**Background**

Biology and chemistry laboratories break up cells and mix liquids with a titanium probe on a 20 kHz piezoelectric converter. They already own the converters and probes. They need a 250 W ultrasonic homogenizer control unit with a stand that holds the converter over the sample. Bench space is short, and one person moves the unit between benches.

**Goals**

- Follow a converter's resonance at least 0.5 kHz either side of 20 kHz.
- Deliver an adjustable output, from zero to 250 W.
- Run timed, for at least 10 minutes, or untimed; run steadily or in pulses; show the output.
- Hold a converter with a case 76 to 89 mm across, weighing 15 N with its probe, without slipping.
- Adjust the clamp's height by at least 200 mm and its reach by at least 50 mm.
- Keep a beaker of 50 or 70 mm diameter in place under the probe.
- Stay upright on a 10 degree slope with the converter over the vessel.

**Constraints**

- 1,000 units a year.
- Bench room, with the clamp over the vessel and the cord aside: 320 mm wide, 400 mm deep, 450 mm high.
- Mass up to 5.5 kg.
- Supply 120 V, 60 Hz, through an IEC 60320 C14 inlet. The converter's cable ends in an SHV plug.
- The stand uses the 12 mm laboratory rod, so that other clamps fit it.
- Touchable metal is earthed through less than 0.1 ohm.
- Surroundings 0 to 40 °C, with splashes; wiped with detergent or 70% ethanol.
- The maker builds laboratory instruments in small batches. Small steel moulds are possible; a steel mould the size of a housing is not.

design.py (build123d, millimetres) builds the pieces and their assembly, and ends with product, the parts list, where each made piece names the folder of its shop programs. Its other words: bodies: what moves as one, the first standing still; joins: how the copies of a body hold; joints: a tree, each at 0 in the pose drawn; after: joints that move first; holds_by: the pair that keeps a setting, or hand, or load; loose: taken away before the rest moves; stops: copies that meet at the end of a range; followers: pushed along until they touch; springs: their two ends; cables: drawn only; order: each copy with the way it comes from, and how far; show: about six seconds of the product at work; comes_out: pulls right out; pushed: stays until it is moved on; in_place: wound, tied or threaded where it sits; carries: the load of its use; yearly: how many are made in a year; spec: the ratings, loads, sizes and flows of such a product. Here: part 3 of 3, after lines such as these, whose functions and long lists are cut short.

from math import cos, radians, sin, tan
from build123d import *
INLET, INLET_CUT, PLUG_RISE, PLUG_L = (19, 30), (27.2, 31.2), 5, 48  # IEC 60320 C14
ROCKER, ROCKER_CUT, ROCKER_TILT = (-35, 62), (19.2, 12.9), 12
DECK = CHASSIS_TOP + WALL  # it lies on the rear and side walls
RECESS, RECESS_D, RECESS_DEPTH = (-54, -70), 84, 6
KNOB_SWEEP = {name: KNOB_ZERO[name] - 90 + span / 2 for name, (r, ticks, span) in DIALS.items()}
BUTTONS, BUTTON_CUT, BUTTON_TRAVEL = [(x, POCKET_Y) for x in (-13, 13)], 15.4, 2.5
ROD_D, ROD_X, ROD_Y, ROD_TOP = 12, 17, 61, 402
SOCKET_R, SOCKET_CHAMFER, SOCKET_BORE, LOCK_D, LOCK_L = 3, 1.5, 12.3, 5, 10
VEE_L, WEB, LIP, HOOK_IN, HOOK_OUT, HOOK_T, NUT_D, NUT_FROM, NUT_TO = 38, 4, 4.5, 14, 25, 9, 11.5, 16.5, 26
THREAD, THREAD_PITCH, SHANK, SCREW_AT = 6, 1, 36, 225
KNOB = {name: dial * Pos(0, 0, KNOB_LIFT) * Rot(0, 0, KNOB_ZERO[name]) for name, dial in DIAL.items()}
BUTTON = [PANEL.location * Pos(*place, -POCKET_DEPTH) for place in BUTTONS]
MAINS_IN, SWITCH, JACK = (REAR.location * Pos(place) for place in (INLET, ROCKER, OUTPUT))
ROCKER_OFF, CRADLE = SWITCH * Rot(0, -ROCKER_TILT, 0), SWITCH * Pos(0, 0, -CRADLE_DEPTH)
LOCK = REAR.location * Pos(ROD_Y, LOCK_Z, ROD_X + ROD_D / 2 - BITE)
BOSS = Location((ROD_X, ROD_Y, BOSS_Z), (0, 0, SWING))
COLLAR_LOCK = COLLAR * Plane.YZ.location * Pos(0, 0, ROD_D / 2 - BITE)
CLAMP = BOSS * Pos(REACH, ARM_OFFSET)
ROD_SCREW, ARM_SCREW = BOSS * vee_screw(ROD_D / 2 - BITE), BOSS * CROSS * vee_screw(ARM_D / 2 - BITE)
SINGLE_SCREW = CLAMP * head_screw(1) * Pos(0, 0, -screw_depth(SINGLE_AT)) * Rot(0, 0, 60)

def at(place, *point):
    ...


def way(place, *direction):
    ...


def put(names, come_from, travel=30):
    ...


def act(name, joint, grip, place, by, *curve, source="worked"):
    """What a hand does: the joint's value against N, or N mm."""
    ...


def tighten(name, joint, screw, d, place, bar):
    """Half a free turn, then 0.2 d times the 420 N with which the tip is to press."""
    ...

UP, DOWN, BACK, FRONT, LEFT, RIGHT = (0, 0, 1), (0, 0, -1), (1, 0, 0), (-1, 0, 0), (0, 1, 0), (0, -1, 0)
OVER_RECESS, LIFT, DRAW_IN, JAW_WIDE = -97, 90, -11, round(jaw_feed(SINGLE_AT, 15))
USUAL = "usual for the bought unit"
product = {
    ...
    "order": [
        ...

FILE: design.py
        put("@clamp", way(CLAMP, 1, 0, 0), 80), put("Boss thumbscrew-2", way(ARM_SCREW, 0, 0, 1)),
        put("Recess ring-1", UP), put(["Cord plug-1", "Wall plug-1"], BACK),
    ],
    "carries": [{"on": ["Single jaw-1", "Fork jaw-1"], "newtons": 15}, {"on": ["Cover-1"], "newtons": 12}],
    "show": [
        {"move": {"rod screw": -180, "collar knob": -180, "arm screw": -180, "single screw": JAW_WIDE}, "seconds": 0.9},
        {"move": {"boss.turn": OVER_RECESS, "boss.slide": LIFT, "arm.slide": DRAW_IN}, "seconds": 1.4},
        {"move": {"rod screw": 0, "collar knob": 0, "arm screw": 0}, "seconds": 0.4}, {"move": {"switch": 2 * ROCKER_TILT}, "seconds": 0.3}, {"light": True, "seconds": 0.2},
        {"move": {"timer": 100, "pulser": 150, "fan": 720}, "seconds": 0.9}, {"move": {"start": BUTTON_TRAVEL, "fan": 1080}, "seconds": 0.3, "steady": True},
        {"move": {"start": 0, "fan": 1440}, "seconds": 0.3, "steady": True}, {"move": {"power": 220, "fan": 3240}, "seconds": 1.5, "steady": True},
    ],
    "spec": {
        # It takes 300 W from the mains, for 250 at the converter
        "volts": 120, "watts": 300, "size": [None, None, ROD_TOP], "grams": 4700, "range_c": [0, 40], "meets": ["water", "ethanol"], "mates": [["Rod-1", "rod 12"]],
        "acts": [
            tighten("lock the rod", "lock", "Lock knob-1", LOCK_D, at(LOCK, 0, 0, LOCK_L + 10), "Rod-1"),
            act("raise the clamp", "boss.slide", "Boss head-1", at(BOSS, ROD_D / 2 + LIP / 2, 0, 0), [["Boss head-1", "Rod-1"]], [0, 4], [LIFT, 4]),
            act("swing the clamp over the recess", "boss.turn", "Clamp head-1", at(CLAMP, -8, 0, 0), [["Boss head-1", "Rod-1"]], [0, 0.3], [OVER_RECESS, 0.3]),
            tighten("clamp the boss head", "rod screw", "Boss thumbscrew-1", THREAD, at(ROD_SCREW, 0, 0, SHANK + 7), "Rod-1"),
            tighten("set the collar", "collar knob", "Lock knob-2", LOCK_D, at(COLLAR_LOCK, 0, 0, LOCK_L + 10), "Rod-1"),
            act("set the reach", "arm.slide", "Clamp head-1", at(CLAMP, -8, 0, 0), [["Clamp arm-1", "Boss head-1"]], [0, 2], [DRAW_IN, 2]),
            tighten("clamp the arm", "arm screw", "Boss thumbscrew-2", THREAD, at(ARM_SCREW, 0, 0, SHANK + 7), "Clamp arm-1"),
            act("close a jaw", "single screw", "Jaw thumbscrew-1", at(SINGLE_SCREW, 0, 0, SHANK + 7), ["Jaw spring-1", ["Jaw thumbscrew-1", "Single jaw-1"]],
                [JAW_WIDE, 2], [0, 3]),
            act("plug in the cord", "plug", "Cord plug-1", at(MAINS_IN, 0, PLUG_RISE, 21), ["contact springs of the bought connector"],
                [20, 0], [12, 1], [10, 30], [0, 25], source=USUAL),
            {"act": "lift", "mate": "beaker 100 ml", "at": [*RECESS, DECK - RECESS_DEPTH], "hold": "Cover-1", "by": ["its weight"], "curve": [[0, 1.5], [30, 1.5]], "source": "worked"},
            act("switch on", "switch", "Rocker-1", at(ROCKER_OFF, 6, 0, 4.3), ["Plunger spring-1", ["Plunger-1", "Contact blade-1"]],
                [0, 5], [9, 3.7], [15, -0.8], [2 * ROCKER_TILT, -2.2]),
            act("turn a knob", "power", "Power knob-1", at(KNOB["power"], 0, 0, 11), ["wiper and grease of the potentiometer"],
                [0, 18], [5, 12], [KNOB_SWEEP["power"], 12], source=USUAL),
            act("key press", "start", "Button-1", at(BUTTON[0], 0, 0, 2 + BUTTON_TRAVEL), ["return spring of the bought switch"],
                [0, 1.5], [BUTTON_TRAVEL, 3], source=USUAL),
        ],
    },
}
